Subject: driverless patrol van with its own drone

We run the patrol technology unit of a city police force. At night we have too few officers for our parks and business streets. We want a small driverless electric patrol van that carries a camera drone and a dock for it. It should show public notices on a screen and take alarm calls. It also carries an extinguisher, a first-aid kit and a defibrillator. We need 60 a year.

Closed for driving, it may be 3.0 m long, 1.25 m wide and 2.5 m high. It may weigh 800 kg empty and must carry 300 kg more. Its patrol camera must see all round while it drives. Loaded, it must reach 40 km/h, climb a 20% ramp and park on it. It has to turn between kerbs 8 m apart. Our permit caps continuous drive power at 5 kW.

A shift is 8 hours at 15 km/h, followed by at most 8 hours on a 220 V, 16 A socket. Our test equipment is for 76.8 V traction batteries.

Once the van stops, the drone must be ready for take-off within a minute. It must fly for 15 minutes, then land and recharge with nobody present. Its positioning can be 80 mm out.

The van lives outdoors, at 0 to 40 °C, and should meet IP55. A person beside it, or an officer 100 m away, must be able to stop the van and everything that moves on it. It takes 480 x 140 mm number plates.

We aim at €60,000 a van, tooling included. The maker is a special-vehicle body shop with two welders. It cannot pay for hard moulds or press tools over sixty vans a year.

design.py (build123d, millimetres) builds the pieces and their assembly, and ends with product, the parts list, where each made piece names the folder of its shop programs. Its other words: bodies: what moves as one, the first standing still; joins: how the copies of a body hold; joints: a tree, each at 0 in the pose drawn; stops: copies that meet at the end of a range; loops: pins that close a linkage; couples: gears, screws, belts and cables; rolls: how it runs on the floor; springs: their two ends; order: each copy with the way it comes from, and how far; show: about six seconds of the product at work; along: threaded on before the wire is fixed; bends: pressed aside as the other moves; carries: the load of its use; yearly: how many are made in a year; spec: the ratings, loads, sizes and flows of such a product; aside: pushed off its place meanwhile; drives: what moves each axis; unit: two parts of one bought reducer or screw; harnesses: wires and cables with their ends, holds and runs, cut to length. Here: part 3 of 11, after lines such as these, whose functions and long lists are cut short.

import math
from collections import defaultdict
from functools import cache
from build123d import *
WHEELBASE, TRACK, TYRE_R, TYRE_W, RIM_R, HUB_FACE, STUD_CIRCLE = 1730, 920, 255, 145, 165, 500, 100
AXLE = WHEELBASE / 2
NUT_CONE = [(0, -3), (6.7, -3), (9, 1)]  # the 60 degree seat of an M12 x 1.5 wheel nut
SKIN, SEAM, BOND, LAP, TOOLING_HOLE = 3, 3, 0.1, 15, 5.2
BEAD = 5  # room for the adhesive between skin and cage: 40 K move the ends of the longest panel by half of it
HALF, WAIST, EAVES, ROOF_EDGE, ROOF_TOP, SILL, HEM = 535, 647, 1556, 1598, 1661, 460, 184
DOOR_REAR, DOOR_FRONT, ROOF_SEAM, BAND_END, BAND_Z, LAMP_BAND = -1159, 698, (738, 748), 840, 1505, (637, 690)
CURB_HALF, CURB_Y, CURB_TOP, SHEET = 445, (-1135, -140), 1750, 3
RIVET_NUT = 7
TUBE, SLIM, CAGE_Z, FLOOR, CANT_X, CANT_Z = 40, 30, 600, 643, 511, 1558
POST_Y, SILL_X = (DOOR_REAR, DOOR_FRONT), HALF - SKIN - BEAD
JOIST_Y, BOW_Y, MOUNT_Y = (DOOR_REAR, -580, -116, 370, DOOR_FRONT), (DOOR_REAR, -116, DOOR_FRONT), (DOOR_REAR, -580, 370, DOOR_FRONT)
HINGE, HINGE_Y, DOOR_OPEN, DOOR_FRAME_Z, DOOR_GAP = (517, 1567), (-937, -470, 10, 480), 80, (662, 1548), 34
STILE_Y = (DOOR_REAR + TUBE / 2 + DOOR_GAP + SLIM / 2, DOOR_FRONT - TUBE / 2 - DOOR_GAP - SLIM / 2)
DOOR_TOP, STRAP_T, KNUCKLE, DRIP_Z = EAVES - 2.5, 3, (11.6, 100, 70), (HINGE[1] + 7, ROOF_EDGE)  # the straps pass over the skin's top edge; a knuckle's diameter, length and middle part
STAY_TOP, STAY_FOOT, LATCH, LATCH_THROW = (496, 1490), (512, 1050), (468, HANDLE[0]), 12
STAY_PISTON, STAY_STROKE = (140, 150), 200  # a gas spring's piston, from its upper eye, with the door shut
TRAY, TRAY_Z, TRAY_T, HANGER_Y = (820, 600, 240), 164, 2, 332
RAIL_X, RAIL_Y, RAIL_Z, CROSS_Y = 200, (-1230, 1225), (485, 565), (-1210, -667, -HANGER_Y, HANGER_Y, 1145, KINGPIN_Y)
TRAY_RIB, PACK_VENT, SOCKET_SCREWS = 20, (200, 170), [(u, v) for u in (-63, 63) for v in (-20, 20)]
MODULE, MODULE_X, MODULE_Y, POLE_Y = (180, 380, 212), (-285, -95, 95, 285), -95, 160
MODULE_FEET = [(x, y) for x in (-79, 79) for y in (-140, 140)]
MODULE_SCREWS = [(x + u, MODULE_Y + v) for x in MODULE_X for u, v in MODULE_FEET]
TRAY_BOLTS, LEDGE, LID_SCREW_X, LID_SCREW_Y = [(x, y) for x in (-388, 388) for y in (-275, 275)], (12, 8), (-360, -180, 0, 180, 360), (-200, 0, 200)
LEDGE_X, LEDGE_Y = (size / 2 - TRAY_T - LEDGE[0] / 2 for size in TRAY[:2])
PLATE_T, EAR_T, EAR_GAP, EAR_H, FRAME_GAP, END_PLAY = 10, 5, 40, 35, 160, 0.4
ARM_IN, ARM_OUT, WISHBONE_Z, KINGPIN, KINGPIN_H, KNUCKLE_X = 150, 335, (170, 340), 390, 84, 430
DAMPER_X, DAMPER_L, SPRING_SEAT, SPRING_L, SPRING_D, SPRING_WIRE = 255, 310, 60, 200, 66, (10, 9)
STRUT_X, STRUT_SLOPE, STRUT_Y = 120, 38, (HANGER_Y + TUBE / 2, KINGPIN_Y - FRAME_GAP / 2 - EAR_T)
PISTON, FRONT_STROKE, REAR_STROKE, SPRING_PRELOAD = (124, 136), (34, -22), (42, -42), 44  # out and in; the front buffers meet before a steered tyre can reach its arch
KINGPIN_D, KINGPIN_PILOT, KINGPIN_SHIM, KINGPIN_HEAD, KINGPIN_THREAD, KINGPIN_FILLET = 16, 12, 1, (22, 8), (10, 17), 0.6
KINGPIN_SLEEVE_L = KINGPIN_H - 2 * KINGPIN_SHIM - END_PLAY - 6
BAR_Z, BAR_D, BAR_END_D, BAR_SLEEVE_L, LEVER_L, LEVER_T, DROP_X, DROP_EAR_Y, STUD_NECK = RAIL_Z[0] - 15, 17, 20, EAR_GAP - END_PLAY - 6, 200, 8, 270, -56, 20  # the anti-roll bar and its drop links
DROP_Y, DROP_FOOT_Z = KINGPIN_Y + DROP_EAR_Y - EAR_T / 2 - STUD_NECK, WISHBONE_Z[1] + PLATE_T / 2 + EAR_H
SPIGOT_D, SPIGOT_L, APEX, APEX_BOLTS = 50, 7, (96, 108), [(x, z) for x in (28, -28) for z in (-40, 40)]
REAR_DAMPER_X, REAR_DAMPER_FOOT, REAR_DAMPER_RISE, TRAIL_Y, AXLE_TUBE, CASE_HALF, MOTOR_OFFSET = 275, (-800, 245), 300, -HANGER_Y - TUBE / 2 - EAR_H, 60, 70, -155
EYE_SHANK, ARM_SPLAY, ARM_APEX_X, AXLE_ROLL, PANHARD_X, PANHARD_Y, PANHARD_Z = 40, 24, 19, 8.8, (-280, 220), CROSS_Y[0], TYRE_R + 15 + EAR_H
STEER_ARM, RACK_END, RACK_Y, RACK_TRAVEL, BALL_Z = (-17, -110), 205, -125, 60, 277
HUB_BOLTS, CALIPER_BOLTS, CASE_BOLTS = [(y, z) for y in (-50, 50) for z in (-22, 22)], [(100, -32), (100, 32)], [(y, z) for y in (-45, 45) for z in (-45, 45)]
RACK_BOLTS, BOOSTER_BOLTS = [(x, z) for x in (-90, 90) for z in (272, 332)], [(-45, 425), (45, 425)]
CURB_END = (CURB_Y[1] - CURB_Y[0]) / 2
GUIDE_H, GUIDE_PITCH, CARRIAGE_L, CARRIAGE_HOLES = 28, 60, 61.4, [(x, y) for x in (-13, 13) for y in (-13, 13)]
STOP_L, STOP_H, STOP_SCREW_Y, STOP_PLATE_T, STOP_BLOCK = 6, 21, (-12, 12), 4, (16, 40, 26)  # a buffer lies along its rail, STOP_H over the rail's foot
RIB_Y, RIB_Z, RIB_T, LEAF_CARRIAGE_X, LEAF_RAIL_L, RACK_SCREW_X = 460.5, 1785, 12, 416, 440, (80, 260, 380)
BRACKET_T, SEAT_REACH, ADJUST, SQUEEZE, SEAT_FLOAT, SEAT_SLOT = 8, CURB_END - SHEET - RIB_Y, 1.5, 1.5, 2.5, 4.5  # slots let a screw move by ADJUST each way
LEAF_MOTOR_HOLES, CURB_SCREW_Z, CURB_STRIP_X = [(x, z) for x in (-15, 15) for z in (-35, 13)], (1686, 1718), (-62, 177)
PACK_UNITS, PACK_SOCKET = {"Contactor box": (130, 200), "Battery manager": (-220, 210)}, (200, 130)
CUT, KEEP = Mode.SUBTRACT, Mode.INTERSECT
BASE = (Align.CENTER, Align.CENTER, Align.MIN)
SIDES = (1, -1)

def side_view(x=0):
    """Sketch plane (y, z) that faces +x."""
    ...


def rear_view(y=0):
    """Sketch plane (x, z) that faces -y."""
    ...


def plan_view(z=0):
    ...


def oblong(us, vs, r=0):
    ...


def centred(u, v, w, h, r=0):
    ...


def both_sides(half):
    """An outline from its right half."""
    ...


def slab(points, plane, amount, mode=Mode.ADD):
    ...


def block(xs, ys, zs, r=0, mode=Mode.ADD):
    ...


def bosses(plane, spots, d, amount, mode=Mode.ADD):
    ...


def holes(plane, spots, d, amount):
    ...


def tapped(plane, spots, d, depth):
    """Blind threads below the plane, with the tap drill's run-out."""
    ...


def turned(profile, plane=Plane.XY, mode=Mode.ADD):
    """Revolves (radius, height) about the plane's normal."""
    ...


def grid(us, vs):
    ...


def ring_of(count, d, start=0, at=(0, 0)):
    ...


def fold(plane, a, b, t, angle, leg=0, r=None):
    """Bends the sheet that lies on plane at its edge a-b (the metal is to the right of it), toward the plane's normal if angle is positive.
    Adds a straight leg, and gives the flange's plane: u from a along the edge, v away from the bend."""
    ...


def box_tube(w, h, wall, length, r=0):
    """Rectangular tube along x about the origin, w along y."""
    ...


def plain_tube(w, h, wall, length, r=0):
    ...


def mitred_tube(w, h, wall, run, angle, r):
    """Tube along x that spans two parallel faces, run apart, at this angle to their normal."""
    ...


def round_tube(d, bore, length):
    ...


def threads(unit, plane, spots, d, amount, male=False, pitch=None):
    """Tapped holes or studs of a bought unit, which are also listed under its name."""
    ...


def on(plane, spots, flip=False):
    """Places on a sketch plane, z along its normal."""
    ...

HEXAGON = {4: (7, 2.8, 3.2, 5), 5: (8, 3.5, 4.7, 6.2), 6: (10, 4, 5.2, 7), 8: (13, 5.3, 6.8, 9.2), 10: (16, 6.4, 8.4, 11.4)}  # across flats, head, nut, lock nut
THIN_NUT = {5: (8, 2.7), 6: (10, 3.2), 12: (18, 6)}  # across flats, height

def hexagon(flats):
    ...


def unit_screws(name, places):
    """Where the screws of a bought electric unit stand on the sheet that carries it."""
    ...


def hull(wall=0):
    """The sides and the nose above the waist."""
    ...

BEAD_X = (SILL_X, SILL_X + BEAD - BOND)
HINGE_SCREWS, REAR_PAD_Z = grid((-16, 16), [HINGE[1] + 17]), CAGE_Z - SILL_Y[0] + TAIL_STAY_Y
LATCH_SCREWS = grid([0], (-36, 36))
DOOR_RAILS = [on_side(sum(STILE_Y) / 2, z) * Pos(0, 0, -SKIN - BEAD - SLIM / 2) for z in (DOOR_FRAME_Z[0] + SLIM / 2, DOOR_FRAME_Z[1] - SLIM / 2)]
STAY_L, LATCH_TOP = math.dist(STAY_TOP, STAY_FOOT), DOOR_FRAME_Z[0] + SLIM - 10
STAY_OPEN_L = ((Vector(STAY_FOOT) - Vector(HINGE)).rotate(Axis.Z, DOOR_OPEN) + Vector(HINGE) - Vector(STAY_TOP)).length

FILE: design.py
def make_door_seal():
    """A frame of sponge that stands 7.5 proud of the cage, squeezed by a third: by the skin at the sides and foot, and by the top rail at the head, where it stands on a solid base."""
    rear, front, lip = POST_Y[0] + TUBE / 2, POST_Y[1] - TUBE / 2, 3.5
    with BuildPart() as seal:
        add(hull(SKIN - 2.5))
        add(hull(SKIN + BEAD + 3.5), mode=CUT)
        slab([(400, CAGE_Z + TUBE), (BEAD_X[1], CAGE_Z + TUBE), (BEAD_X[1], WAIST), (600, WAIST), (600, CANT_Z), (400, CANT_Z)], rear_view(front), front - rear, KEEP)
        block((400, 600), (rear + lip, front - lip), (WAIST + 10, CANT_Z), mode=CUT)
        block((480, 492), (rear, front), (CANT_Z - 13, CANT_Z))
        for y in HINGE_Y:  # steps for the hinges' straps
            block((480, 492), (y - 20, y + 20), (CANT_Z - 13, CANT_Z - 10), mode=CUT)
        for y in (rear, front - lip):
            block((492, 506), (y, y + lip), (CANT_Z - 13, CANT_Z))
    return seal.part


def make_release_rod():
    with BuildPart() as rod:
        threads("release rod", plan_view(-10), [(0, 0)], 6, 102, male=True)
    return rod.part


@cache
def make_hinge_leaf():
    """About the pin, which belongs to this leaf. The drip rail hides its plate."""
    d, long, middle = KNUCKLE
    with BuildPart() as leaf:
        block((CANT_X - HINGE[0], CANT_X - HINGE[0] + 3), (-long / 2, long / 2), (0, 23))
        bosses(rear_view(long / 2), [(0, 0)], d, long)
        holes(rear_view(middle / 2 + 0.1), [(0, 0)], d + 1.4, middle + 0.2)
        bosses(rear_view(long / 2), [(0, 0)], 5, long)
        holes(side_view(-10), [(y, z - HINGE[1]) for y, z in HINGE_SCREWS], 5.5, 10)
    return leaf.part


@cache
def make_hinge_strap():
    """A swan neck: from the knuckle it goes in between the skin and the cant rail, and down onto the door's top rail."""
    seat = Plane(Pos(-HINGE[0], -sum(STILE_Y) / 2, -HINGE[1]) * DOOR_RAILS[1])
    under, over = ([seat.from_local_coords((0, SLIM / 2 + up, out)) for out in (-12, 14 - up)] for up in (0, STRAP_T))
    (d, _, middle), low = KNUCKLE, DOOR_TOP + 0.7 - HINGE[1]
    with BuildPart() as strap:
        slab([(p.X, p.Z) for p in under] + [(under[1].X, low, 1), (0.5, low, 4), (0.5, -3), (-2.5, -3), (-2.5, low + STRAP_T, 1), (over[1].X, low + STRAP_T, 2)] + [(p.X, p.Z) for p in over[::-1]], rear_view(20), 40)
        bosses(rear_view(middle / 2), [(0, 0)], d, middle)
        holes(rear_view(middle / 2), [(0, 0)], 5.08, middle)
    return strap.part


@cache
def make_drip_rail():
    """A black PVC profile along each cant rail, about its own middle. It sheds the roof's water past the door's top edge, and covers the hinges' plates."""
    (low, high), long = DRIP_Z, ROOF_SEAM[0] - DOOR_REAR
    with BuildPart() as rail:
        slab([(0, high - 7.5), (0, high), (3, high), (8.5, high - 5, 6), (8.5, low, 0.9), (6.5, low, 0.9), (6.5, high - 7.5)], rear_view(long / 2), long)
    return rail.part


@cache
def make_gas_spring_tube():
    """From its upper eye, along +z. The piston meets its head when the door is open, which ends the swing short of the roof leaf."""
    head = STAY_PISTON[1] + STAY_OPEN_L - STAY_L
    floor = head - STAY_STROKE - (STAY_PISTON[1] - STAY_PISTON[0])
    with BuildPart() as tube:
        turned([(0, 0), (5, 0), (5, 20), (10, 24), (10, 260), (4.04, 260), (4.04, head), (8.5, head), (8.5, floor), (0, floor)])
        bosses(rear_view(3), [(0, 0)], 16, 19.9)
        holes(rear_view(10), [(0, 0)], 8.1, 30)
        holes(rear_view(8), [(0, 0)], 20, 5)
    return tube.part


@cache
def make_gas_spring_rod():
    with BuildPart() as rod:
        turned([(0, STAY_PISTON[0]), (8.46, STAY_PISTON[0]), (8.46, STAY_PISTON[1]), (4, STAY_PISTON[1]), (4, STAY_L), (0, STAY_L)])
        bosses(rear_view(16.9), [(0, STAY_L)], 16, 19.9)
        holes(rear_view(-3), [(0, STAY_L)], 20, 5)
        holes(rear_view(20), [(0, STAY_L)], 8.1, 30)
    return rod.part


def make_latch_body():
    high = LATCH_TOP - FLOOR
    with BuildPart() as latch:
        block((-16, 16), (-26, 26), (0, high), 3)
        block((-16, 16), (-44, 44), (0, 3), 3)
        holes(plan_view(5), [(0, 0)], 16.1, LATCH_THROW + 14)
        holes(plan_view(high), [(0, 0)], 10.08, -30)
        holes(Plane.XY, LATCH_SCREWS, 5.5, 3)
    return latch.part


def make_latch_bolt():
    tip = LATCH_TOP - FLOOR + LATCH_THROW
    with BuildPart() as bolt:
        turned([(0, 5 + LATCH_THROW), (8, 5 + LATCH_THROW), (8, 19 + LATCH_THROW), (5, 19 + LATCH_THROW), (5, tip - 2), (3, tip), (0, tip)])
    return bolt.part


def make_door_switch():
    """Its outer side sees the shut door's lower rail across a gap of 4."""
    with BuildPart() as switch:
        block((-12, 12), (-26, 26), (0, 59), 3)
        block((-12, 12), (-44, 44), (0, 4), 3)
        holes(Plane.XY, LATCH_SCREWS, 5.5, 4)
    return switch.part


# Ladder frame: S235 tube and plate, MAG-welded

WHEELS = [Pos(0, y, TYRE_R) * Rot(0, turn, 0) for y in (AXLE, -AXLE) for turn in (0, 180)]  # front right, front left, rear right, rear left
BOTH = [Location(), Rot(0, 0, 180)]
DAMPER_FOOT = WISHBONE_Z[0] + PLATE_T / 2 + EAR_H
REAR_DAMPER_TOP = (REAR_DAMPER_FOOT[0] + math.sqrt(DAMPER_L ** 2 - REAR_DAMPER_RISE ** 2), REAR_DAMPER_FOOT[1] + REAR_DAMPER_RISE)
RUNNER_Y, SHELF_Y, SHELF_STUDS = HANGER_Y - TUBE / 2, -460, grid((RAIL_X, -RAIL_X), (-70, 70))
CLIP_T, CLIP_REACH, STUD_FLANGE = 2, 11, 1.5


@cache
def make_frame_rail():
    with BuildPart() as rail:
        box_tube(TUBE, 80, 3, RAIL_Y[1] - RAIL_Y[0], 5)
        holes(plan_view(40), [(y - sum(RAIL_Y) / 2, 0) for y in MOUNT_Y], 16, -80)
    return rail.part


@cache
def make_rail_sleeve():
    """Keeps a body bolt from crushing the tube."""
    return round_tube(16, 11, RAIL_Z[1] - RAIL_Z[0])


@cache
def make_crossmember():
    return plain_tube(TUBE, 80, 3, 2 * RAIL_X - TUBE, 5)


@cache
def make_battery_hanger():
    return plain_tube(TUBE, 60, 3, RAIL_Z[0] - TRAY_Z + 5, 5)


@cache
def make_outrigger():
    """As deep as the rail, so that the damper's load goes into the rail's flanges and on into the crossmember."""
    return plain_tube(TUBE, RAIL_Z[1] - RAIL_Z[0], 6, 90, 9)


@cache
def make_battery_runner():
    """The pack slides out sideways on these, with 7 of room at each side, and its bolts float 2.5. The heel is at the origin."""
    with BuildPart() as runner:
        slab([(0, 0), (50, 0), (50, 5), (5, 5), (5, 50), (0, 50)], side_view(-430), 860)
        holes(Plane.XY, [(x, RUNNER_Y - y) for x, y in TRAY_BOLTS if y > 0], 11, 5)
    return runner.part


@cache
def make_subframe_plate():
    face = rear_view(EAR_T / 2)
    with BuildPart() as plate:
        slab(both_sides([(178, WISHBONE_Z[0] - 26, 20), (178, 380, 60), (215, 460, 20), (215, RAIL_Z[0])]), face, EAR_T)
        slab(centred(0, 210, 200, 60, 25), face, EAR_T, CUT)
        holes(face, grid((-ARM_IN, ARM_IN), WISHBONE_Z), 10.5, EAR_T)
        holes(face, RACK_BOLTS + BOOSTER_BOLTS, 9, EAR_T)
    return plate.part


@cache
def make_subframe_web():
    """Two close the subframe plates into a box under the front axle's crossmember."""
    face = side_view(-EAR_T / 2)
    with BuildPart() as web:
        slab(oblong((-FRAME_GAP / 2, FRAME_GAP / 2), (WISHBONE_Z[0] - 20, RAIL_Z[0])), face, EAR_T)
        holes(face, [(0, 265), (0, 410)], 80, EAR_T)
    return web.part


@cache
def make_subframe_strut():
    """Leads braking and kerb loads from the lower pivots back into the frame: 3.2 kN and 10 MPa in each at 0.7 g."""
    return mitred_tube(SLIM, SLIM, 3, STRUT_Y[1] - STRUT_Y[0], STRUT_SLOPE, 5)


def make_crash_beam():
    """Across the rails' ends, 2 behind the nose stay: a knock on the bumper goes into the steel frame."""
    return plain_tube(TUBE, 80, 3, 530, 5)


def make_pivot_beam():
    """Between the rear hangers; it carries the rear axle's ball joint."""
    return plain_tube(TUBE, 60, 3, 2 * RAIL_X - 60, 5)


@cache
def make_panhard_bracket():
    x, face = PANHARD_X[1], rear_view(EAR_T / 2)
    with BuildPart() as bracket:
        slab([(40, RAIL_Z[1] - 15, 5), (40, RAIL_Z[0], 20), (x - 8, PANHARD_Z - 30, 18), (x + 28, PANHARD_Z - 8, 18), (170, RAIL_Z[0] - 15, 20), (170, RAIL_Z[1] - 15, 5)], face, EAR_T)
        holes(face, [(x, PANHARD_Z)], 10.5, EAR_T)
    return bracket.part


@cache
def make_ear():
    """One of a pair that carry a pivot bolt; about its hole, its foot at -y."""
    with BuildPart() as ear:
        slab([(-20, -EAR_H), (20, -EAR_H), (15, 16, 14), (-15, 16, 14)], plan_view(-EAR_T / 2), EAR_T)
        Hole(5.25)
    return ear.part


@cache
def make_spring_tower():
    """One of a pair. It grips the rail over both flanges, in line with the crossmember's walls, so that the spring's 4.8 kN don't bend the rail's web."""
    inner, outer, (low, high), eye, face = RAIL_X - TUBE / 2, RAIL_X + TUBE / 2, RAIL_Z, DAMPER_FOOT + DAMPER_L, rear_view(EAR_T / 2)
    with BuildPart() as tower:
        slab([(inner, low - 8, 3), (outer + 2, low - 8, 6), (DAMPER_X + 19, eye - 12, 14), (DAMPER_X + 19, eye + 12, 14), (outer + 8, high + 10, 10), (inner, high + 10, 3)], face, EAR_T)
        slab(oblong((0, outer), (low - 0.3, high + 0.3), 4), face, EAR_T, CUT)
        holes(face, [(DAMPER_X, eye)], 10.5, EAR_T)
    return tower.part


def make_controller_shelf():
    """Hangs on four studs under the rails, and comes down with the controller on it."""
    with BuildPart() as shelf:
        slab(centred(0, 0, 2 * RAIL_X + 30, 200, 5), Plane.XY, -SHEET)
        holes(Plane.XY, SHELF_STUDS, 7.5, -SHEET)
        holes(Plane.XY, unit_screws("Motor controller", {"Motor controller": (0, 0)}), RIVET_NUT, -SHEET)
    return shelf.part


@cache
def make_weld_stud():
    with BuildPart() as stud:
        bosses(Plane.XY, [(0, 0)], 14, -STUD_FLANGE)
        threads("weld stud", Plane.XY, [(0, 0)], 6, 12, male=True)
    return stud.part


@cache
def make_p_clip(bundle):
    """Rubber-lined steel band. The bundle runs along x, and the stud stands beside it at +y."""
    middle = [(0, bundle / 2 + CLIP_T)]
    with BuildPart() as clip:
        bosses(side_view(-6), middle, bundle + 2 * CLIP_T - 0.4, 12)
        block((-6.5, 6.5), (-2, bundle / 2 + CLIP_REACH + 7), (0, CLIP_T), 2)
        holes(side_view(-7), middle, bundle - 0.2, 14)
        holes(Plane.XY, [(0, bundle / 2 + CLIP_REACH)], 6.4, CLIP_T)
    return clip.part


@cache
def make_body_mount():
    return round_tube(TUBE, 10.2, CAGE_Z - RAIL_Z[1])


# Traction battery: four iron-phosphate modules in series, 76.8 V and 17.7 kWh

def open_box(long, wide, high):
    """A tray on z = 0 with four sides bent up. Its corners are welded shut; the beads are left out"""
    x, y = long / 2 - 2 * TRAY_T, wide / 2 - 2 * TRAY_T
    corners = [(-x, y), (x, y), (x, -y), (-x, -y)]
    slab(corners, Plane.XY, TRAY_T)
    for a, b in zip(corners, corners[1:] + corners[:1]):
        fold(Plane.XY, a, b, TRAY_T, 90, high - 2 * TRAY_T)


def make_battery_tray():
    with BuildPart() as tray:
        open_box(*TRAY)
        holes(Plane.XY, TRAY_BOLTS, 8.7, TRAY_T)
        slab(centred(*PACK_SOCKET, 110, 44, 4), side_view(TRAY[0] / 2), -TRAY_T, CUT)
        holes(side_view(TRAY[0] / 2), [(PACK_SOCKET[0] + u, PACK_SOCKET[1] + v) for u, v in SOCKET_SCREWS], 4.5, -TRAY_T)
        holes(side_view(-TRAY[0] / 2), [PACK_VENT], 22.3, TRAY_T)
        holes(Plane.XY, [spot for name in PACK_UNITS for spot in unit_screws(name, PACK_UNITS)] + MODULE_SCREWS, RIVET_NUT, TRAY_T)
    return tray.part


LID_HOLES = grid(LID_SCREW_X, (-LEDGE_Y, LEDGE_Y)) + grid((-LEDGE_X, LEDGE_X), LID_SCREW_Y)


def make_battery_lid():
    with BuildPart() as lid:
        open_box(TRAY[0] + 2 * TRAY_T + 4, TRAY[1] + 2 * TRAY_T + 4, 30)
        holes(Plane.XY, LID_HOLES, 6.6, TRAY_T)
    return lid.part


def ledge(length, screws):
    """Flat bar inside the tray's edge: the gasket lies on it, and the lid's screws draw down into it."""
    with BuildPart() as bar:
        Box(length, *LEDGE)
        holes(plan_view(-LEDGE[1] / 2), grid(screws, [0]), 5, LEDGE[1])
    return bar.part


@cache
def make_long_ledge():
    return ledge(2 * LEDGE_X + LEDGE[0], LID_SCREW_X)


@cache
def make_short_ledge():
    return ledge(2 * LEDGE_Y - LEDGE[0], LID_SCREW_Y)


@cache
def make_tray_rib():
    """Under each module, from runner to runner."""
    return plain_tube(TRAY_RIB, TRAY_RIB, 2, 2 * RUNNER_Y - 108, 3)


def make_lid_gasket():
    """3 thick, squeezed to 2 on the ledges."""
    with BuildPart() as gasket:
        slab(centred(0, 0, TRAY[0], TRAY[1], 2), plan_view(-1), 3)
        slab(centred(0, 0, TRAY[0] - 30, TRAY[1] - 30, 2), plan_view(-1), 3, CUT)
        holes(plan_view(-1), LID_HOLES, 5, 3)
    return gasket.part


def make_pack_vent():
    with BuildPart() as vent:
        slab(hexagon(27), Plane.XY, 6)
        threads("pack vent", Plane.XY, [(0, 0)], 22, -12, male=True)
    return vent.part


@cache
def make_pole_screw():
    """M6 x 12 under its captive conical washer, which is drawn pressed flat."""
    with BuildPart() as screw:
        slab(hexagon(HEXAGON[6][0]), plan_view(1.3), HEXAGON[6][1])
        bosses(Plane.XY, [(0, 0)], 13, 1.3)
        threads("pole screw", Plane.XY, [(0, 0)], 6, -11.5, male=True)
    return screw.part

@cache
def make_tray_washer():
    return round_tube(22, 6.6, 2)


@cache
def make_clinch_nut():
    """Blind, so that no spray follows a tray bolt into the pack."""
    with BuildPart() as nut:
        turned([(0, -1.4), (4.35, -1.4), (4.35, 0), (5.5, 0), (5.5, 4), (4, 4), (4, 10.4, 1), (0, 10.4)])
        threads("blind clinch nut", plan_view(-1.4), [(0, 0)], 6, 10)
    return nut.part


@cache
def make_fan_nut():
    with BuildPart() as nut:
        turned([(2, -0.9), (2.7, -0.9), (2.7, 0), (3.95, 0), (3.95, 2), (2, 2)])
    return nut.part


@cache
def make_battery_module():
    """Its plus pole and its monitor's socket are at +y, its minus pole at -y."""
    wide, long, high = MODULE
    with BuildPart() as module:
        block((-wide / 2, wide / 2), (-long / 2, long / 2), (0, high), 4)
        for k in range(-2, 3):  # between the six cells
            block((-wide / 2, wide / 2), (56 * k - 1, 56 * k + 1), (high - 3, high), mode=CUT)
        for x, y in MODULE_FEET:  # a foot at the bottom of each of four channels in its sides
            slab(centred(x + math.copysign(6, x), y, 32, 20, 8), plan_view(4), high, CUT)
        holes(Plane.XY, MODULE_FEET, 5.5, 4)
        bosses(plan_view(high), grid([0], (-POLE_Y, POLE_Y)), 22, 5)
        threads("module", plan_view(high + 5), grid([0], (-POLE_Y, POLE_Y)), 6, -12)
    return module.part


@cache
def make_busbar():
    """Runs aslant from one module's plus pole to the next one's minus pole: 4 x 19.2 V add up. Insulated but for its ends."""
    pitch = math.hypot(MODULE_X[1] - MODULE_X[0], 2 * POLE_Y)
    with BuildPart() as bar:
        slab(centred(0, 0, pitch + 26, 25, 5), Plane.XY, SHEET)
        holes(Plane.XY, grid((-pitch / 2, pitch / 2), [0]), 7, SHEET)
    return bar.part


def make_current_sensor():
    """The minus lead passes through it along y."""
    with BuildPart() as sensor:
        slab(both_sides([(20, 0), (20, 23, 8)]), rear_view(10), 20)
        holes(rear_view(10), [(0, 11)], 16, 20)
    return sensor.part


def make_pack_socket():
    with BuildPart() as socket:
        slab(centred(0, 0, 140, 60, 6), Plane.XY, 9)
        threads("pack socket", Plane.XY, SOCKET_SCREWS, 4, 7.5)
        slab(centred(0, 0, 109.8, 43.8, 4), plan_view(-14), 34)
    return socket.part


# Suspension: double wishbones and kingpins in front, and behind a driven axle whose arms meet in one ball joint, with a Panhard rod

@cache
def make_pivot_bush():
    """Pressing closes its bore by 0.09, which leaves 0.11 on the pivot."""
    return flanged_bush(16.2, 22.08, 30, 15)


@cache
def make_kingpin_bush():
    """Greased bronze: 18 MPa in a 0.6 g stop."""
    return flanged_bush(16.1, 22.05, 30, 25)


@cache
def make_grease_nipple():
    with BuildPart() as nipple:
        slab(hexagon(7), Plane.XY, 3)
        turned([(0, 3), (2, 3), (2, 6), (3.25, 7.5), (2, 10), (0, 10)])
        threads("nipple", Plane.XY, [(0, 0)], 6, -5.5, male=True)
    return nipple.part


@cache
def make_long_sleeve():
    return round_tube(30, 22, FRAME_GAP - END_PLAY - 6)


@cache
def make_short_sleeve():
    return round_tube(30, 22, EAR_GAP - END_PLAY - 6)


@cache
def make_kingpin_sleeve():
    with BuildPart() as sleeve:
        add(round_tube(EAR_GAP, 22, KINGPIN_SLEEVE_L))
        holes(side_view(), [(0, KINGPIN_SLEEVE_L / 2)], 6, -EAR_GAP)
    return sleeve.part


@cache
def make_long_pivot():
    return round_tube(16, 11, FRAME_GAP)


@cache
def make_short_pivot():
    return round_tube(16, 11, EAR_GAP)


@cache
def make_kingpin():
    """About the fork's middle. It fits both lugs, which are reamed in line; its nut draws its shoulder onto the lower one, so the fork isn't pinched. A 0.6 g stop shears the pilot with 42 MPa."""
    r, pilot, (d, length), (flats, head) = KINGPIN_D / 2 - 0.01, KINGPIN_PILOT / 2 - 0.01, KINGPIN_THREAD, KINGPIN_HEAD
    top, shoulder = KINGPIN_H / 2 + PLATE_T + 1, -KINGPIN_H / 2
    neck = shoulder - PLATE_T + 1
    tip = neck - 2.5 - length
    with BuildPart() as pin:
        turned([(0, tip + 2.5), (1.45, tip), (d / 2 - 1, tip), (d / 2, tip + 1), (d / 2, neck - 2.5), (d / 2 - 1, neck - 2.5), (d / 2 - 1, neck), (pilot - 0.5, neck), (pilot, neck + 0.5),
                (pilot, shoulder), (r - 0.3, shoulder), (r, shoulder + 0.3), (r, top, KINGPIN_FILLET), (r + 1, top), (r + 1, top + 1), (0, top + 1)])
        slab(hexagon(flats), plan_view(top), head)
    return pin.part


@cache
def make_kingpin_shim():
    """The lower one takes the thrust; the upper one is chosen from 0.5 to 1.5 thick to suit the welded fork."""
    return round_tube(30, KINGPIN_D + 0.2, KINGPIN_SHIM)


def wishbone(*flank):
    half = [(ARM_IN + 15, 30), (ARM_IN + 15, 72), *flank, (311, 15, 3), (ARM_OUT - 15, 15)]
    slab([(195, 30, 12)] + half + [(x, -y, *r) for x, y, *r in half[::-1]] + [(195, -30, 12)], plan_view(-PLATE_T / 2), PLATE_T)


@cache
def make_lower_wishbone():
    with BuildPart() as arm:
        wishbone((300, 60, 15))
    return arm.part


@cache
def make_upper_wishbone():
    with BuildPart() as arm:
        wishbone((195, 72, 30), (225, 78, 30), (300, 78, 15))
        slab(centred(DAMPER_X - 2, 0, 86, 80, 36), plan_view(-PLATE_T / 2), PLATE_T, CUT)
    return arm.part


@cache
def make_upright_cheek():
    low, high = WISHBONE_Z[0] - TYRE_R - 19, WISHBONE_Z[1] - TYRE_R + 19
    with BuildPart() as cheek:
        slab([(ARM_OUT - 18, low, 17), (362, low, 17), (368, -33, 5), (KINGPIN + 4, -33), (KINGPIN + 4, 33), (368, 33, 5), (362, high, 17), (ARM_OUT - 18, high, 17), (ARM_OUT - 4, 0, 60)], rear_view(PLATE_T / 2), PLATE_T)
        holes(rear_view(PLATE_T / 2), [(ARM_OUT, z - TYRE_R) for z in WISHBONE_Z], 10.5, PLATE_T)
    return cheek.part


@cache
def make_hub_plate():
    """Carries the hub and the caliper at all four wheels. Like the axle's flange it is faced and bored for the spigot after welding."""
    face = side_view(KNUCKLE_X)
    with BuildPart() as plate:
        slab([(-66, -60, 15), (56, -60, 15), (116, -46, 12), (116, 46, 12), (56, 60, 15), (-66, 60, 15)], face, PLATE_T)
        holes(face, HUB_BOLTS + CALIPER_BOLTS, 10.5, PLATE_T)
        holes(face, [(0, 0)], SPIGOT_D, PLATE_T)
    return plate.part


@cache
def make_knuckle_lug():
    """About the kingpin."""
    with BuildPart() as lug:
        slab([(-18, -14, 13), (KNUCKLE_X - KINGPIN, -36), (KNUCKLE_X - KINGPIN, 36), (-18, 14, 13)], plan_view(-PLATE_T / 2), PLATE_T)
        Hole(KINGPIN_PILOT / 2)
    return lug.part


@cache
def make_steering_arm():
    x, y = STEER_ARM
    with BuildPart() as arm:
        slab([(-18, -12, 12), (8, -28, 10), (2, -58, 30), (x - 25, y + 2, 16), (x + 9, y - 28, 16), (32, -60, 40), (KNUCKLE_X - KINGPIN, -45), (KNUCKLE_X - KINGPIN, 36), (-18, 14, 13)], plan_view(-PLATE_T / 2), PLATE_T)
        Hole(KINGPIN_D / 2)
        holes(plan_view(-PLATE_T / 2), [STEER_ARM], 10.5, PLATE_T)
    return arm.part


@cache
def make_damper_body(stroke, eye):
    """From its lower eye, whose bolt lies along y; stroke: how far the piston goes out and in until it meets a buffer."""
    top, floor = PISTON[1] + stroke[0], PISTON[0] + stroke[1]
    with BuildPart() as body:
        turned([(0, 0), (10, 0), (10, 20), (19, 26), (19, SPRING_SEAT - 6), (SPRING_D / 2, SPRING_SEAT - 6), (SPRING_D / 2, SPRING_SEAT), (22, SPRING_SEAT), (22, 195), (6.04, 195), (6.04, top), (15, top), (15, floor), (0, floor)])
        eye(0)
    return body.part


def damper_eye(z):
    bosses(rear_view(12), [(0, z)], 28, 24)
    bosses(rear_view(19.6), [(0, z)], 16, 39.2)
    holes(rear_view(20), [(0, z)], 10.1, 40)


def ball_eye(z):
    bosses(rear_view(9), [(0, z)], 40, 18)
    add(Solid.make_sphere(15.04, Plane((0, 0, z), z_dir=(0, 1, 0))), mode=CUT)


@cache
def make_eye_ball():
    """With its two spacers, along y; the eye leans 20 degrees on it, twice as far as the dampers let the axle roll."""
    with BuildPart() as ball:
        Sphere(15, rotation=(90, 0, 0))
        bosses(rear_view(EAR_GAP / 2), [(0, 0)], 15, EAR_GAP)
        holes(rear_view(EAR_GAP / 2), [(0, 0)], 10.1, EAR_GAP)
    return ball.part


@cache
def make_link_eye():
    with BuildPart() as eye:
        Cylinder(11, EYE_SHANK, align=BASE)
        ball_eye(0)
    return eye.part


@cache
def make_damper_rod(eye):
    shoulder = SPRING_SEAT + SPRING_L + 5
    with BuildPart() as rod:
        turned([(0, PISTON[0]), (14.96, PISTON[0]), (14.96, PISTON[1]), (6, PISTON[1]), (6, shoulder), (18, shoulder), (18, shoulder + 5), (10, shoulder + 10), (10, DAMPER_L), (0, DAMPER_L)])
        eye(DAMPER_L)
    return rod.part


@cache
def make_spring_collar():
    """Slotted: it goes in from the side while the spring is held down."""
    with BuildPart() as collar:
        Cylinder(SPRING_D / 2, 5, align=BASE)
        Hole(6.05)
        block((0, SPRING_D), (-6.05, 6.05), (0, 5), mode=CUT)
    return collar.part


@cache
def make_front_spring():
    return round_tube(SPRING_D, SPRING_D - 2 * SPRING_WIRE[0], SPRING_L)


@cache
def make_rear_spring():
    return round_tube(SPRING_D, SPRING_D - 2 * SPRING_WIRE[1], SPRING_L)


@cache
def make_axle_tube():
    return plain_tube(AXLE_TUBE, AXLE_TUBE, 4, KNUCKLE_X - CASE_HALF - PLATE_T, 6)


@cache
def make_axle_flange():
    with BuildPart() as flange:
        slab(centred(0, 0, 120, 120, 15), side_view(CASE_HALF), PLATE_T)
        holes(side_view(CASE_HALF), CASE_BOLTS, 10.5, PLATE_T)
        holes(side_view(CASE_HALF), [(0, 0)], SPIGOT_D, PLATE_T)
    return flange.part


ARM_RUN = TRAIL_Y - EYE_SHANK - 2 * PLATE_T + AXLE - AXLE_TUBE / 2
PANHARD_ARM_L = 30 - PANHARD_Y - AXLE - AXLE_TUBE / 2


@cache
def make_trailing_arm():
    """The axle rolls freely about the ball joint, so the arms bear only thrust and torque: 66 MPa at the motor's peak."""
    return mitred_tube(30, 50, 4, ARM_RUN, ARM_SPLAY, 6)


@cache
def make_arm_end_plate():
    """On a trailing arm's tip. With the apex plate unbolted, each half of the axle draws off the transaxle."""
    with BuildPart() as plate:
        slab(oblong((0.5, APEX[0] / 2), (-APEX[1] / 2, APEX[1] / 2), 6), rear_view(), PLATE_T)
        holes(rear_view(), APEX_BOLTS[:2], 10, PLATE_T)
    return plate.part


def make_apex_plate():
    """Its holes let each arm lie 1 off, so that the spigots alone align the axle."""
    with BuildPart() as plate:
        slab(centred(0, 0, *APEX, 6), rear_view(), PLATE_T)
        holes(rear_view(), APEX_BOLTS, 12, PLATE_T)
    return plate.part


def make_panhard_arm():
    return plain_tube(50, 30, 4, PANHARD_ARM_L, 6)


def make_panhard_rod():
    return round_tube(22, 16, PANHARD_X[1] - PANHARD_X[0] - 2 * EYE_SHANK)


LEVER_HUB = (RAIL_X + BAR_SLEEVE_L / 2 + 1.4, DROP_X - STUD_NECK)


def make_anti_roll_bar():
    """It adds 12.8 kN m/rad to the springs' 16.3, so that the van leans 7 degrees a g; 520 MPa with one wheel at each end of its travel."""
    with BuildPart() as bar:
        half = [(BAR_D / 2, 165), (BAR_END_D / 2, 180), (BAR_END_D / 2, LEVER_HUB[1] - 1), (BAR_END_D / 2 - 1, LEVER_HUB[1]), (0, LEVER_HUB[1])]
        turned(half + [(r, -x) for r, x in half[::-1]], side_view())
    return bar.part


@cache
def make_anti_roll_lever():
    face = side_view(LEVER_HUB[1])
    with BuildPart() as lever:
        slab([(-22, -22, 19), (LEVER_L + 14, -14, 13), (LEVER_L + 14, 14, 13), (-22, 22, 19)], face, -LEVER_T)
        bosses(face, [(0, 0)], 28, LEVER_HUB[0] - LEVER_HUB[1])
        holes(face, [(0, 0)], BAR_END_D, LEVER_HUB[0] - LEVER_HUB[1])
        holes(face, [(LEVER_L, 0)], 10.2, -LEVER_T)
    return lever.part


@cache
def make_bar_bush():
    with BuildPart() as bush:
        turned([(BAR_END_D / 2 + 0.1, -1), (14, -1), (14, 0), (11.03, 0), (11.03, 19.5), (10.7, 20), (BAR_END_D / 2 + 0.1, 20)])
    return bush.part


@cache
def make_drop_link():
    """From its lower ball; the two eyes stand crosswise."""
    length = BAR_Z - DROP_FOOT_Z
    with BuildPart() as link:
        Cylinder(5, length, align=BASE)
        for eye in (Plane.XZ, Plane((0, 0, length), z_dir=(1, 0, 0))):
            bosses(eye.offset(-6), [(0, 0)], 30, 12)
            add(Solid.make_sphere(11.04, eye), mode=CUT)
    return link.part


@cache
def make_drop_link_stud():
    with BuildPart() as stud:
        Sphere(11)
        turned([(0, 0), (5, 0), (5, STUD_NECK - 5), (8.5, STUD_NECK - 2), (8.5, STUD_NECK), (0, STUD_NECK)])
        threads("drop link", plan_view(STUD_NECK), [(0, 0)], 10, 21, male=True)
    return stud.part


# Bought running gear

def make_transaxle_case():
    with BuildPart() as case:
        slab([(118, -118, 104), (118, 118, 104), (MOTOR_OFFSET - 88, 88, 80), (MOTOR_OFFSET - 88, -88, 80)], side_view(-CASE_HALF), 2 * CASE_HALF)
        bosses(side_view(-CASE_HALF - SPIGOT_L), [(0, 0)], SPIGOT_D - 0.06, 2 * (CASE_HALF + SPIGOT_L))
        chamfer(case.faces().sort_by(Axis.X)[0].edges() + case.faces().sort_by(Axis.X)[-1].edges(), 1)
        holes(side_view(-15), [(0, 0)], 216, 30)
        holes(side_view(-15), [(MOTOR_OFFSET, 0)], 104, 30)
        holes(side_view(-CASE_HALF - SPIGOT_L), [(0, 0)], 24.06, 2 * (CASE_HALF + SPIGOT_L))
        holes(side_view(), [(MOTOR_OFFSET, 0)], 24.06, CASE_HALF)
        for side in SIDES:
            threads("transaxle", side_view(side * CASE_HALF), CASE_BOLTS, 10, -side * 22)
        threads("transaxle", side_view(CASE_HALF), ring_of(4, 150, 45, (MOTOR_OFFSET, 0)), 8, -20)
    return case.part


@cache
def make_half_shaft():
    """With its half of the differential."""
    with BuildPart() as shaft:
        turned([(0, 0.3), (104, 0.3), (104, 14.9), (12, 14.9), (12, 490), (0, 490)], side_view())
    return shaft.part


def make_input_pinion():
    with BuildPart() as pinion:
        turned([(0, -14.9), (50.8, -14.9), (50.8, 14.9), (12, 14.9), (12, CASE_HALF - 2), (8, CASE_HALF - 2), (8, 40), (0, 40)], side_view())
    return pinion.part


def make_traction_stator():
    with BuildPart() as stator:
        turned([(8.03, 0), (85, 0), (85, 10), (66, 10), (66, 230, 10), (0, 230), (0, 215), (8.03, 215), (8.03, 200), (40.6, 200), (40.6, 20), (8.03, 20)])
        for turn in range(0, 360, 30):  # cooling ribs
            slab(oblong((64, 74), (-2, 2)), Plane(Pos(0, 0, 25) * Rot(0, 0, turn)), 190)
        block((-40, 40), (60, 95), (120, 200), 4)  # terminal box
        holes(Plane.XY, ring_of(4, 150, 45), 9, 10)
        holes(plan_view(8), ring_of(4, 150, 45), 15, 2)  # spot faces
    return stator.part


def make_traction_rotor():
    with BuildPart() as rotor:
        turned([(0, -28), (8, -28), (8, 20.1), (40, 20.1), (40, 199.9), (8, 199.9), (8, 214), (0, 214)])
    return rotor.part


@cache
def make_hub_housing():
    foot = KNUCKLE_X + PLATE_T
    with BuildPart() as housing:
        slab(centred(0, 0, 120, 76, 14), side_view(foot), 14)
        bosses(side_view(foot), [(0, 0)], 74, 46)
        turned([(0, foot - SPIGOT_L), (SPIGOT_D / 2 - 1, foot - SPIGOT_L), (SPIGOT_D / 2 - 0.03, foot - SPIGOT_L + 1), (SPIGOT_D / 2 - 0.03, foot), (0, foot)], side_view())
        turned([(0, foot - SPIGOT_L), (18, foot - SPIGOT_L), (18, foot + 4), (26, foot + 4), (26, foot + 12), (20.03, foot + 12), (20.03, foot + 46), (0, foot + 46)], side_view(), CUT)
        threads("hub housing", side_view(foot), HUB_BOLTS, 10, 14)
    return housing.part


@cache
def make_hub():
    foot = KNUCKLE_X + PLATE_T
    with BuildPart() as hub:
        turned([(12, foot + 5), (25, foot + 5), (25, foot + 11.9), (20, foot + 11.9), (20, foot + 46.1), (30, foot + 46.1), (30, HUB_FACE - 10), (64, HUB_FACE - 10), (64, HUB_FACE), (27, HUB_FACE), (27, HUB_FACE + 11), (26, HUB_FACE + 12), (20, HUB_FACE + 12), (20, HUB_FACE), (0, HUB_FACE), (0, 492), (12, 492)], side_view())
        threads("hub", side_view(HUB_FACE), ring_of(4, STUD_CIRCLE), 12, 24, male=True, pitch=1.5)
    return hub.part


@cache
def make_brake_disc():
    with BuildPart() as disc:
        turned([(27.1, HUB_FACE), (66, HUB_FACE), (66, 462), (115, 462), (115, 472), (72, 472), (72, HUB_FACE + 5), (27.1, HUB_FACE + 5)], side_view())
        holes(side_view(HUB_FACE), ring_of(4, STUD_CIRCLE), 12.6, 5)
    return disc.part


@cache
def make_caliper():
    foot = KNUCKLE_X + PLATE_T
    with BuildPart() as caliper:
        slab([(80, -46, 6), (116, -46, 10), (134, 0, 60), (116, 46, 10), (80, 46, 6)], side_view(foot), 46)
        holes(side_view(461.5), [(0, 0)], 234, 11)
        threads("caliper", side_view(foot), CALIPER_BOLTS, 10, 17)
    return caliper.part


@cache
def make_wheel():
    """Pressed steel, with eight collared holes."""
    mid, seat = TRACK / 2, HUB_FACE + 5
    with BuildPart() as wheel:
        turned([(182, mid - 68), (182, mid - 57), (RIM_R, mid - 57), (RIM_R, mid - 36), (149, mid - 24), (149, mid + 28), (RIM_R, mid + 38), (RIM_R, mid + 57), (182, mid + 57), (182, mid + 68),
                (179, mid + 68), (178, mid + 60, 2), (RIM_R - 3, mid + 60, 4), (RIM_R - 3, mid + 40, 3), (146, mid + 30, 2), (140, seat + 2, 10), (96, seat + 20, 25), (70, seat + 4, 6), (31, seat + 4), (30, seat + 9), (27.1, seat + 9),
                (27.1, seat), (71, seat, 8), (96, seat + 15.5, 22), (137, seat - 1, 7), (143, mid + 22), (146, mid + 22), (146, mid - 26), (RIM_R - 3, mid - 38), (RIM_R - 3, mid - 60), (179, mid - 60), (179, mid - 68)], side_view())
        holes(side_view(seat), ring_of(4, STUD_CIRCLE), 13, 6)
        for at in on(side_view(seat + 4), ring_of(4, STUD_CIRCLE)):
            turned([*NUT_CONE, (0, 1)], Plane(at), CUT)
        bosses(side_view(seat + 3), ring_of(8, 238, 22.5), 40, 13)
        holes(side_view(seat - 8), ring_of(8, 238, 22.5), 30, 30)
    return wheel.part


@cache
def make_tyre():
    mid, half = TRACK / 2, TYRE_W / 2
    wall = [(RIM_R - 3.5, 44), (RIM_R - 0.5, 57), (183, 57), (186, 70), (212, half + 2, 60), (TYRE_R, 64, 18)]
    cavity = [(TYRE_R - 14, 54, 14), (208, half - 8, 30), (184, 46)]
    with BuildPart() as tyre:
        turned([(r, mid + x, *more) for r, x, *more in cavity + wall] + [(r, mid - x, *more) for r, x, *more in (cavity + wall)[::-1]], side_view())
        for x in (-32, 0, 32):
            turned(centred(TYRE_R, mid + x, 12, 7), side_view(), CUT)
    return tyre.part


@cache
def make_wheel_nut():
    with BuildPart() as nut:
        slab(hexagon(19), plan_view(1), 13)
        turned([*NUT_CONE, (11.5, 1), (11.5, 3), (9, 3), (9, 22, 6), (0, 22)])
        threads("wheel nut", plan_view(-3), [(0, 0)], 12, 20, pitch=1.5)
    return nut.part


RACK_Z, RACK_BACK = TYRE_R + KINGPIN_H / 2 + PLATE_T / 2, -FRAME_GAP / 2 - EAR_T - RACK_Y
TIE_ROD_L = math.dist((RACK_END, RACK_Y), (KINGPIN + STEER_ARM[0], STEER_ARM[1]))


def make_rack_housing():
    """About the rack's middle; with the pinion's tower, the worm box and the motor."""
    with BuildPart() as housing:
        bosses(side_view(-115), [(0, 0)], 46, 230)
        for x in (-90, 90):
            block((x - 14, x + 14), (0, RACK_BACK), (-42, 42))
        bosses(plan_view(-24), [(-30, -21)], 44, 84)
        bosses(plan_view(50), [(-30, -21)], 100, 44)
        bosses(side_view(-40), [(-66, 72)], 70, 190)
        holes(side_view(-115), [(0, 0)], 24.08, 230)
        turned([(0, -18), (8.53, -18), (8.53, 62), (41, 62), (41, 82), (0, 82)], Plane((-30, -21, 0)), CUT)
        threads("rack", rear_view(RACK_BACK), [(x, z - RACK_Z) for x, z in RACK_BOLTS], 8, 18)
    return housing.part


def make_rack_bar():
    with BuildPart() as bar:
        bosses(side_view(-RACK_END + 24), [(0, 0)], 24, 2 * RACK_END - 48)
        for side in SIDES:
            bosses(side_view(side * (115 + RACK_TRAVEL)), [(0, 0)], 32, side * 6)  # end stop
            block((side * (RACK_END - 25), side * (RACK_END + 13)), (-12, 12), (-PLATE_T / 2, PLATE_T / 2))
        holes(plan_view(-6), grid((-RACK_END, RACK_END), [0]), 10.5, 12)
    return bar.part


def make_steering_pinion():
    with BuildPart() as pinion:
        turned([(0, -17.9), (8.5, -17.9), (8.5, 62.1), (40, 62.1), (40, 81.9), (0, 81.9)])
    return pinion.part


@cache
def make_ball_stud():
    with BuildPart() as stud:
        Sphere(11)
        turned([(0, 0), (5, 0), (5, 15), (8.5, 18), (8.5, 20), (0, 20)])
        threads("ball stud", plan_view(20), [(0, 0)], 10, 23, male=True)
    return stud.part


@cache
def make_ball_socket():
    with BuildPart() as socket:
        turned([(0, -15), (15, -15, 5), (15, 4), (0, 4)])
        bosses(side_view(8), [(0, -4)], 16, 20)
        threads("ball socket", side_view(28), [(0, -4)], 12, 22, male=True)
        Sphere(11.04, mode=CUT)
    return socket.part


@cache
def make_tie_rod():
    """A turnbuckle of hexagon bar: the thread at +x is left-handed, so turning it sets the toe without steps."""
    half = TIE_ROD_L / 2 - 28 - THIN_NUT[12][1] - 2
    with BuildPart() as rod:
        slab(hexagon(19), side_view(-half), 2 * half)
        for side in SIDES:
            tapped(Plane((side * half, 0, 0), z_dir=(side, 0, 0)), [(0, 0)], 12, 20)
    return rod.part


def make_brake_unit():
    """Electric booster, tandem master cylinder and reservoir; it stands on z = 0."""
    with BuildPart() as unit:
        block((-60, 60), (-45, 45), (0, 70), 12)
        bosses(side_view(60), [(0, 38)], 62, 80)
        bosses(plan_view(70), [(0, -10)], 44, 70)
        block((-35, 35), (10, 52), (75, 135), 8)
        threads("brake unit", Plane.XY, [(x, 0) for x, _ in BOOSTER_BOLTS], 8, 18)
    return unit.part


# Roof hatch: two leaves on profile rails

def rail_holes(length):
    count = int((length - 12) // GUIDE_PITCH) + 1
    return [GUIDE_PITCH * (k - (count - 1) / 2) for k in range(count)]


def rail_section(play=0):
    return both_sides([(7.5 + play, -play), (7.5 + play, 6.8), (5.5 + play, 8.7), (5.5 + play, 10.2), (7.5 + play, 12), (7.5 + play, 15 + play)])


@cache
def make_profile_rail(length):
    with BuildPart() as rail:
        slab(rail_section(), side_view(-length / 2), length)
        with Locations(*[(x, 0, 15) for x in rail_holes(length)]):
            CounterBoreHole(2.25, 3.75, 5.3)
    return rail.part


@cache
def make_carriage():
    with BuildPart() as carriage:
        block((-19.7, 19.7), (-17, 17), (4.3, GUIDE_H))
        block((-CARRIAGE_L / 2, CARRIAGE_L / 2), (-16.5, 16.5), (4.3, GUIDE_H - 1.2))
        slab(rail_section(0.1), side_view(-40), 80, CUT)
        threads("carriage", plan_view(GUIDE_H), CARRIAGE_HOLES, 4, -6)
    return carriage.part


@cache
def make_rubber_stop():
    with BuildPart() as stop:
        Cylinder(5, STOP_L, align=BASE)
        threads("stop", Plane.XY, [(0, 0)], 4, -6, male=True)
    return stop.part


@cache
def make_curb_end():
    """The rear wall; the front one is the same, turned round."""
    wall, foot = rear_view(SHEET - CURB_END), ROOF_EDGE + 2 * SHEET
    with BuildPart() as end:
        slab(oblong((-CURB_HALF, CURB_HALF), (foot, CURB_TOP)), wall, SHEET)
        fold(wall, (CURB_HALF, foot), (-CURB_HALF, foot), SHEET, 90, 28)
        holes(wall, grid((-LEAF_CARRIAGE_X, *CURB_STRIP_X, LEAF_CARRIAGE_X), CURB_SCREW_Z), 5.5, SHEET)
    return end.part


@cache
def make_curb_side():
    with BuildPart() as side:
        slab(oblong((SHEET - CURB_END, CURB_END - SHEET), (ROOF_EDGE, CURB_TOP)), side_view(CURB_HALF - SHEET), SHEET)
    return side.part


@cache
def make_curb_strip():
    """Stiffens the end wall."""
    with BuildPart() as strip:
        slab(oblong((CURB_STRIP_X[0] - 20, CURB_STRIP_X[1] + 20), (CURB_SCREW_Z[0] - 14, CURB_SCREW_Z[1] + 14), 5), rear_view(SHEET + BRACKET_T - CURB_END), BRACKET_T)
        holes(rear_view(SHEET + BRACKET_T - CURB_END), grid(CURB_STRIP_X, CURB_SCREW_Z), 5, BRACKET_T)
    return strip.part


def make_curb_seal():
    """The aprons of the leaves' seals close on its outer face."""
    with BuildPart() as seal:
        block((-CURB_HALF - 3, CURB_HALF + 3), (-CURB_END - 3, CURB_END + 3), (CURB_TOP - 4, CURB_TOP + 6), 3)
        block((-CURB_HALF, CURB_HALF), (-CURB_END, CURB_END), (CURB_TOP - 4, CURB_TOP), mode=CUT)
        block((2.5 - CURB_HALF, CURB_HALF - 2.5), (2.5 - CURB_END, CURB_END - 2.5), (CURB_TOP, CURB_TOP + 6), mode=CUT)
    return seal.part


def make_curb_fillet():
    """Sealant that fills the joint between curb and roof, and laps both."""
    with BuildPart() as sealant:
        block((-CURB_HALF - 6, CURB_HALF + 6), (-CURB_END - 6, CURB_END + 6), (ROOF_TOP, ROOF_TOP + 6), 7)
        chamfer(sealant.faces().sort_by(Axis.Z)[-1].edges(), 4)
        block((-CURB_HALF - 2, CURB_HALF + 2), (-CURB_END - 2, CURB_END + 2), (ROOF_TOP - SKIN, ROOF_TOP), 5)
        block((-CURB_HALF, CURB_HALF), (-CURB_END, CURB_END), (ROOF_EDGE, CURB_TOP), mode=CUT)
    return sealant.part


def seat_slot(y):
    """From centre to centre; the inner two are open."""
    return y - SEAT_FLOAT if y > 0 else y - 8, y + SEAT_FLOAT


@cache
def make_carriage_seat():
    """With its leg it bears 300 N on the open leaf's edge. Origin: the middle of the carriage's face; the curb is at +y.
    The carriages find the welded leaf's rail spacing in the slots, and are tightened after it has been run to and fro."""
    with BuildPart() as seat:
        slab([(-25, -18, 3), (25, -18, 3), (25, SEAT_REACH), (-25, SEAT_REACH)], Plane.XY, -BRACKET_T)
        for x, y in CARRIAGE_HOLES:
            slab(oblong((x - SEAT_SLOT / 2, x + SEAT_SLOT / 2), seat_slot(y)), Plane.XY, -BRACKET_T, CUT)
            holes(Plane.XY, grid([x], seat_slot(y)), SEAT_SLOT, -BRACKET_T)
    return seat.part


@cache
def make_carriage_leg():
    face = rear_view(SEAT_REACH)
    with BuildPart() as leg:
        slab([(-25, -84, 4), (25, -84, 4), (25, -BRACKET_T), (-25, -BRACKET_T)], face, BRACKET_T)
        holes(face, [(0, z - RIB_Z + GUIDE_H) for z in CURB_SCREW_Z], 5, BRACKET_T)
    return leg.part
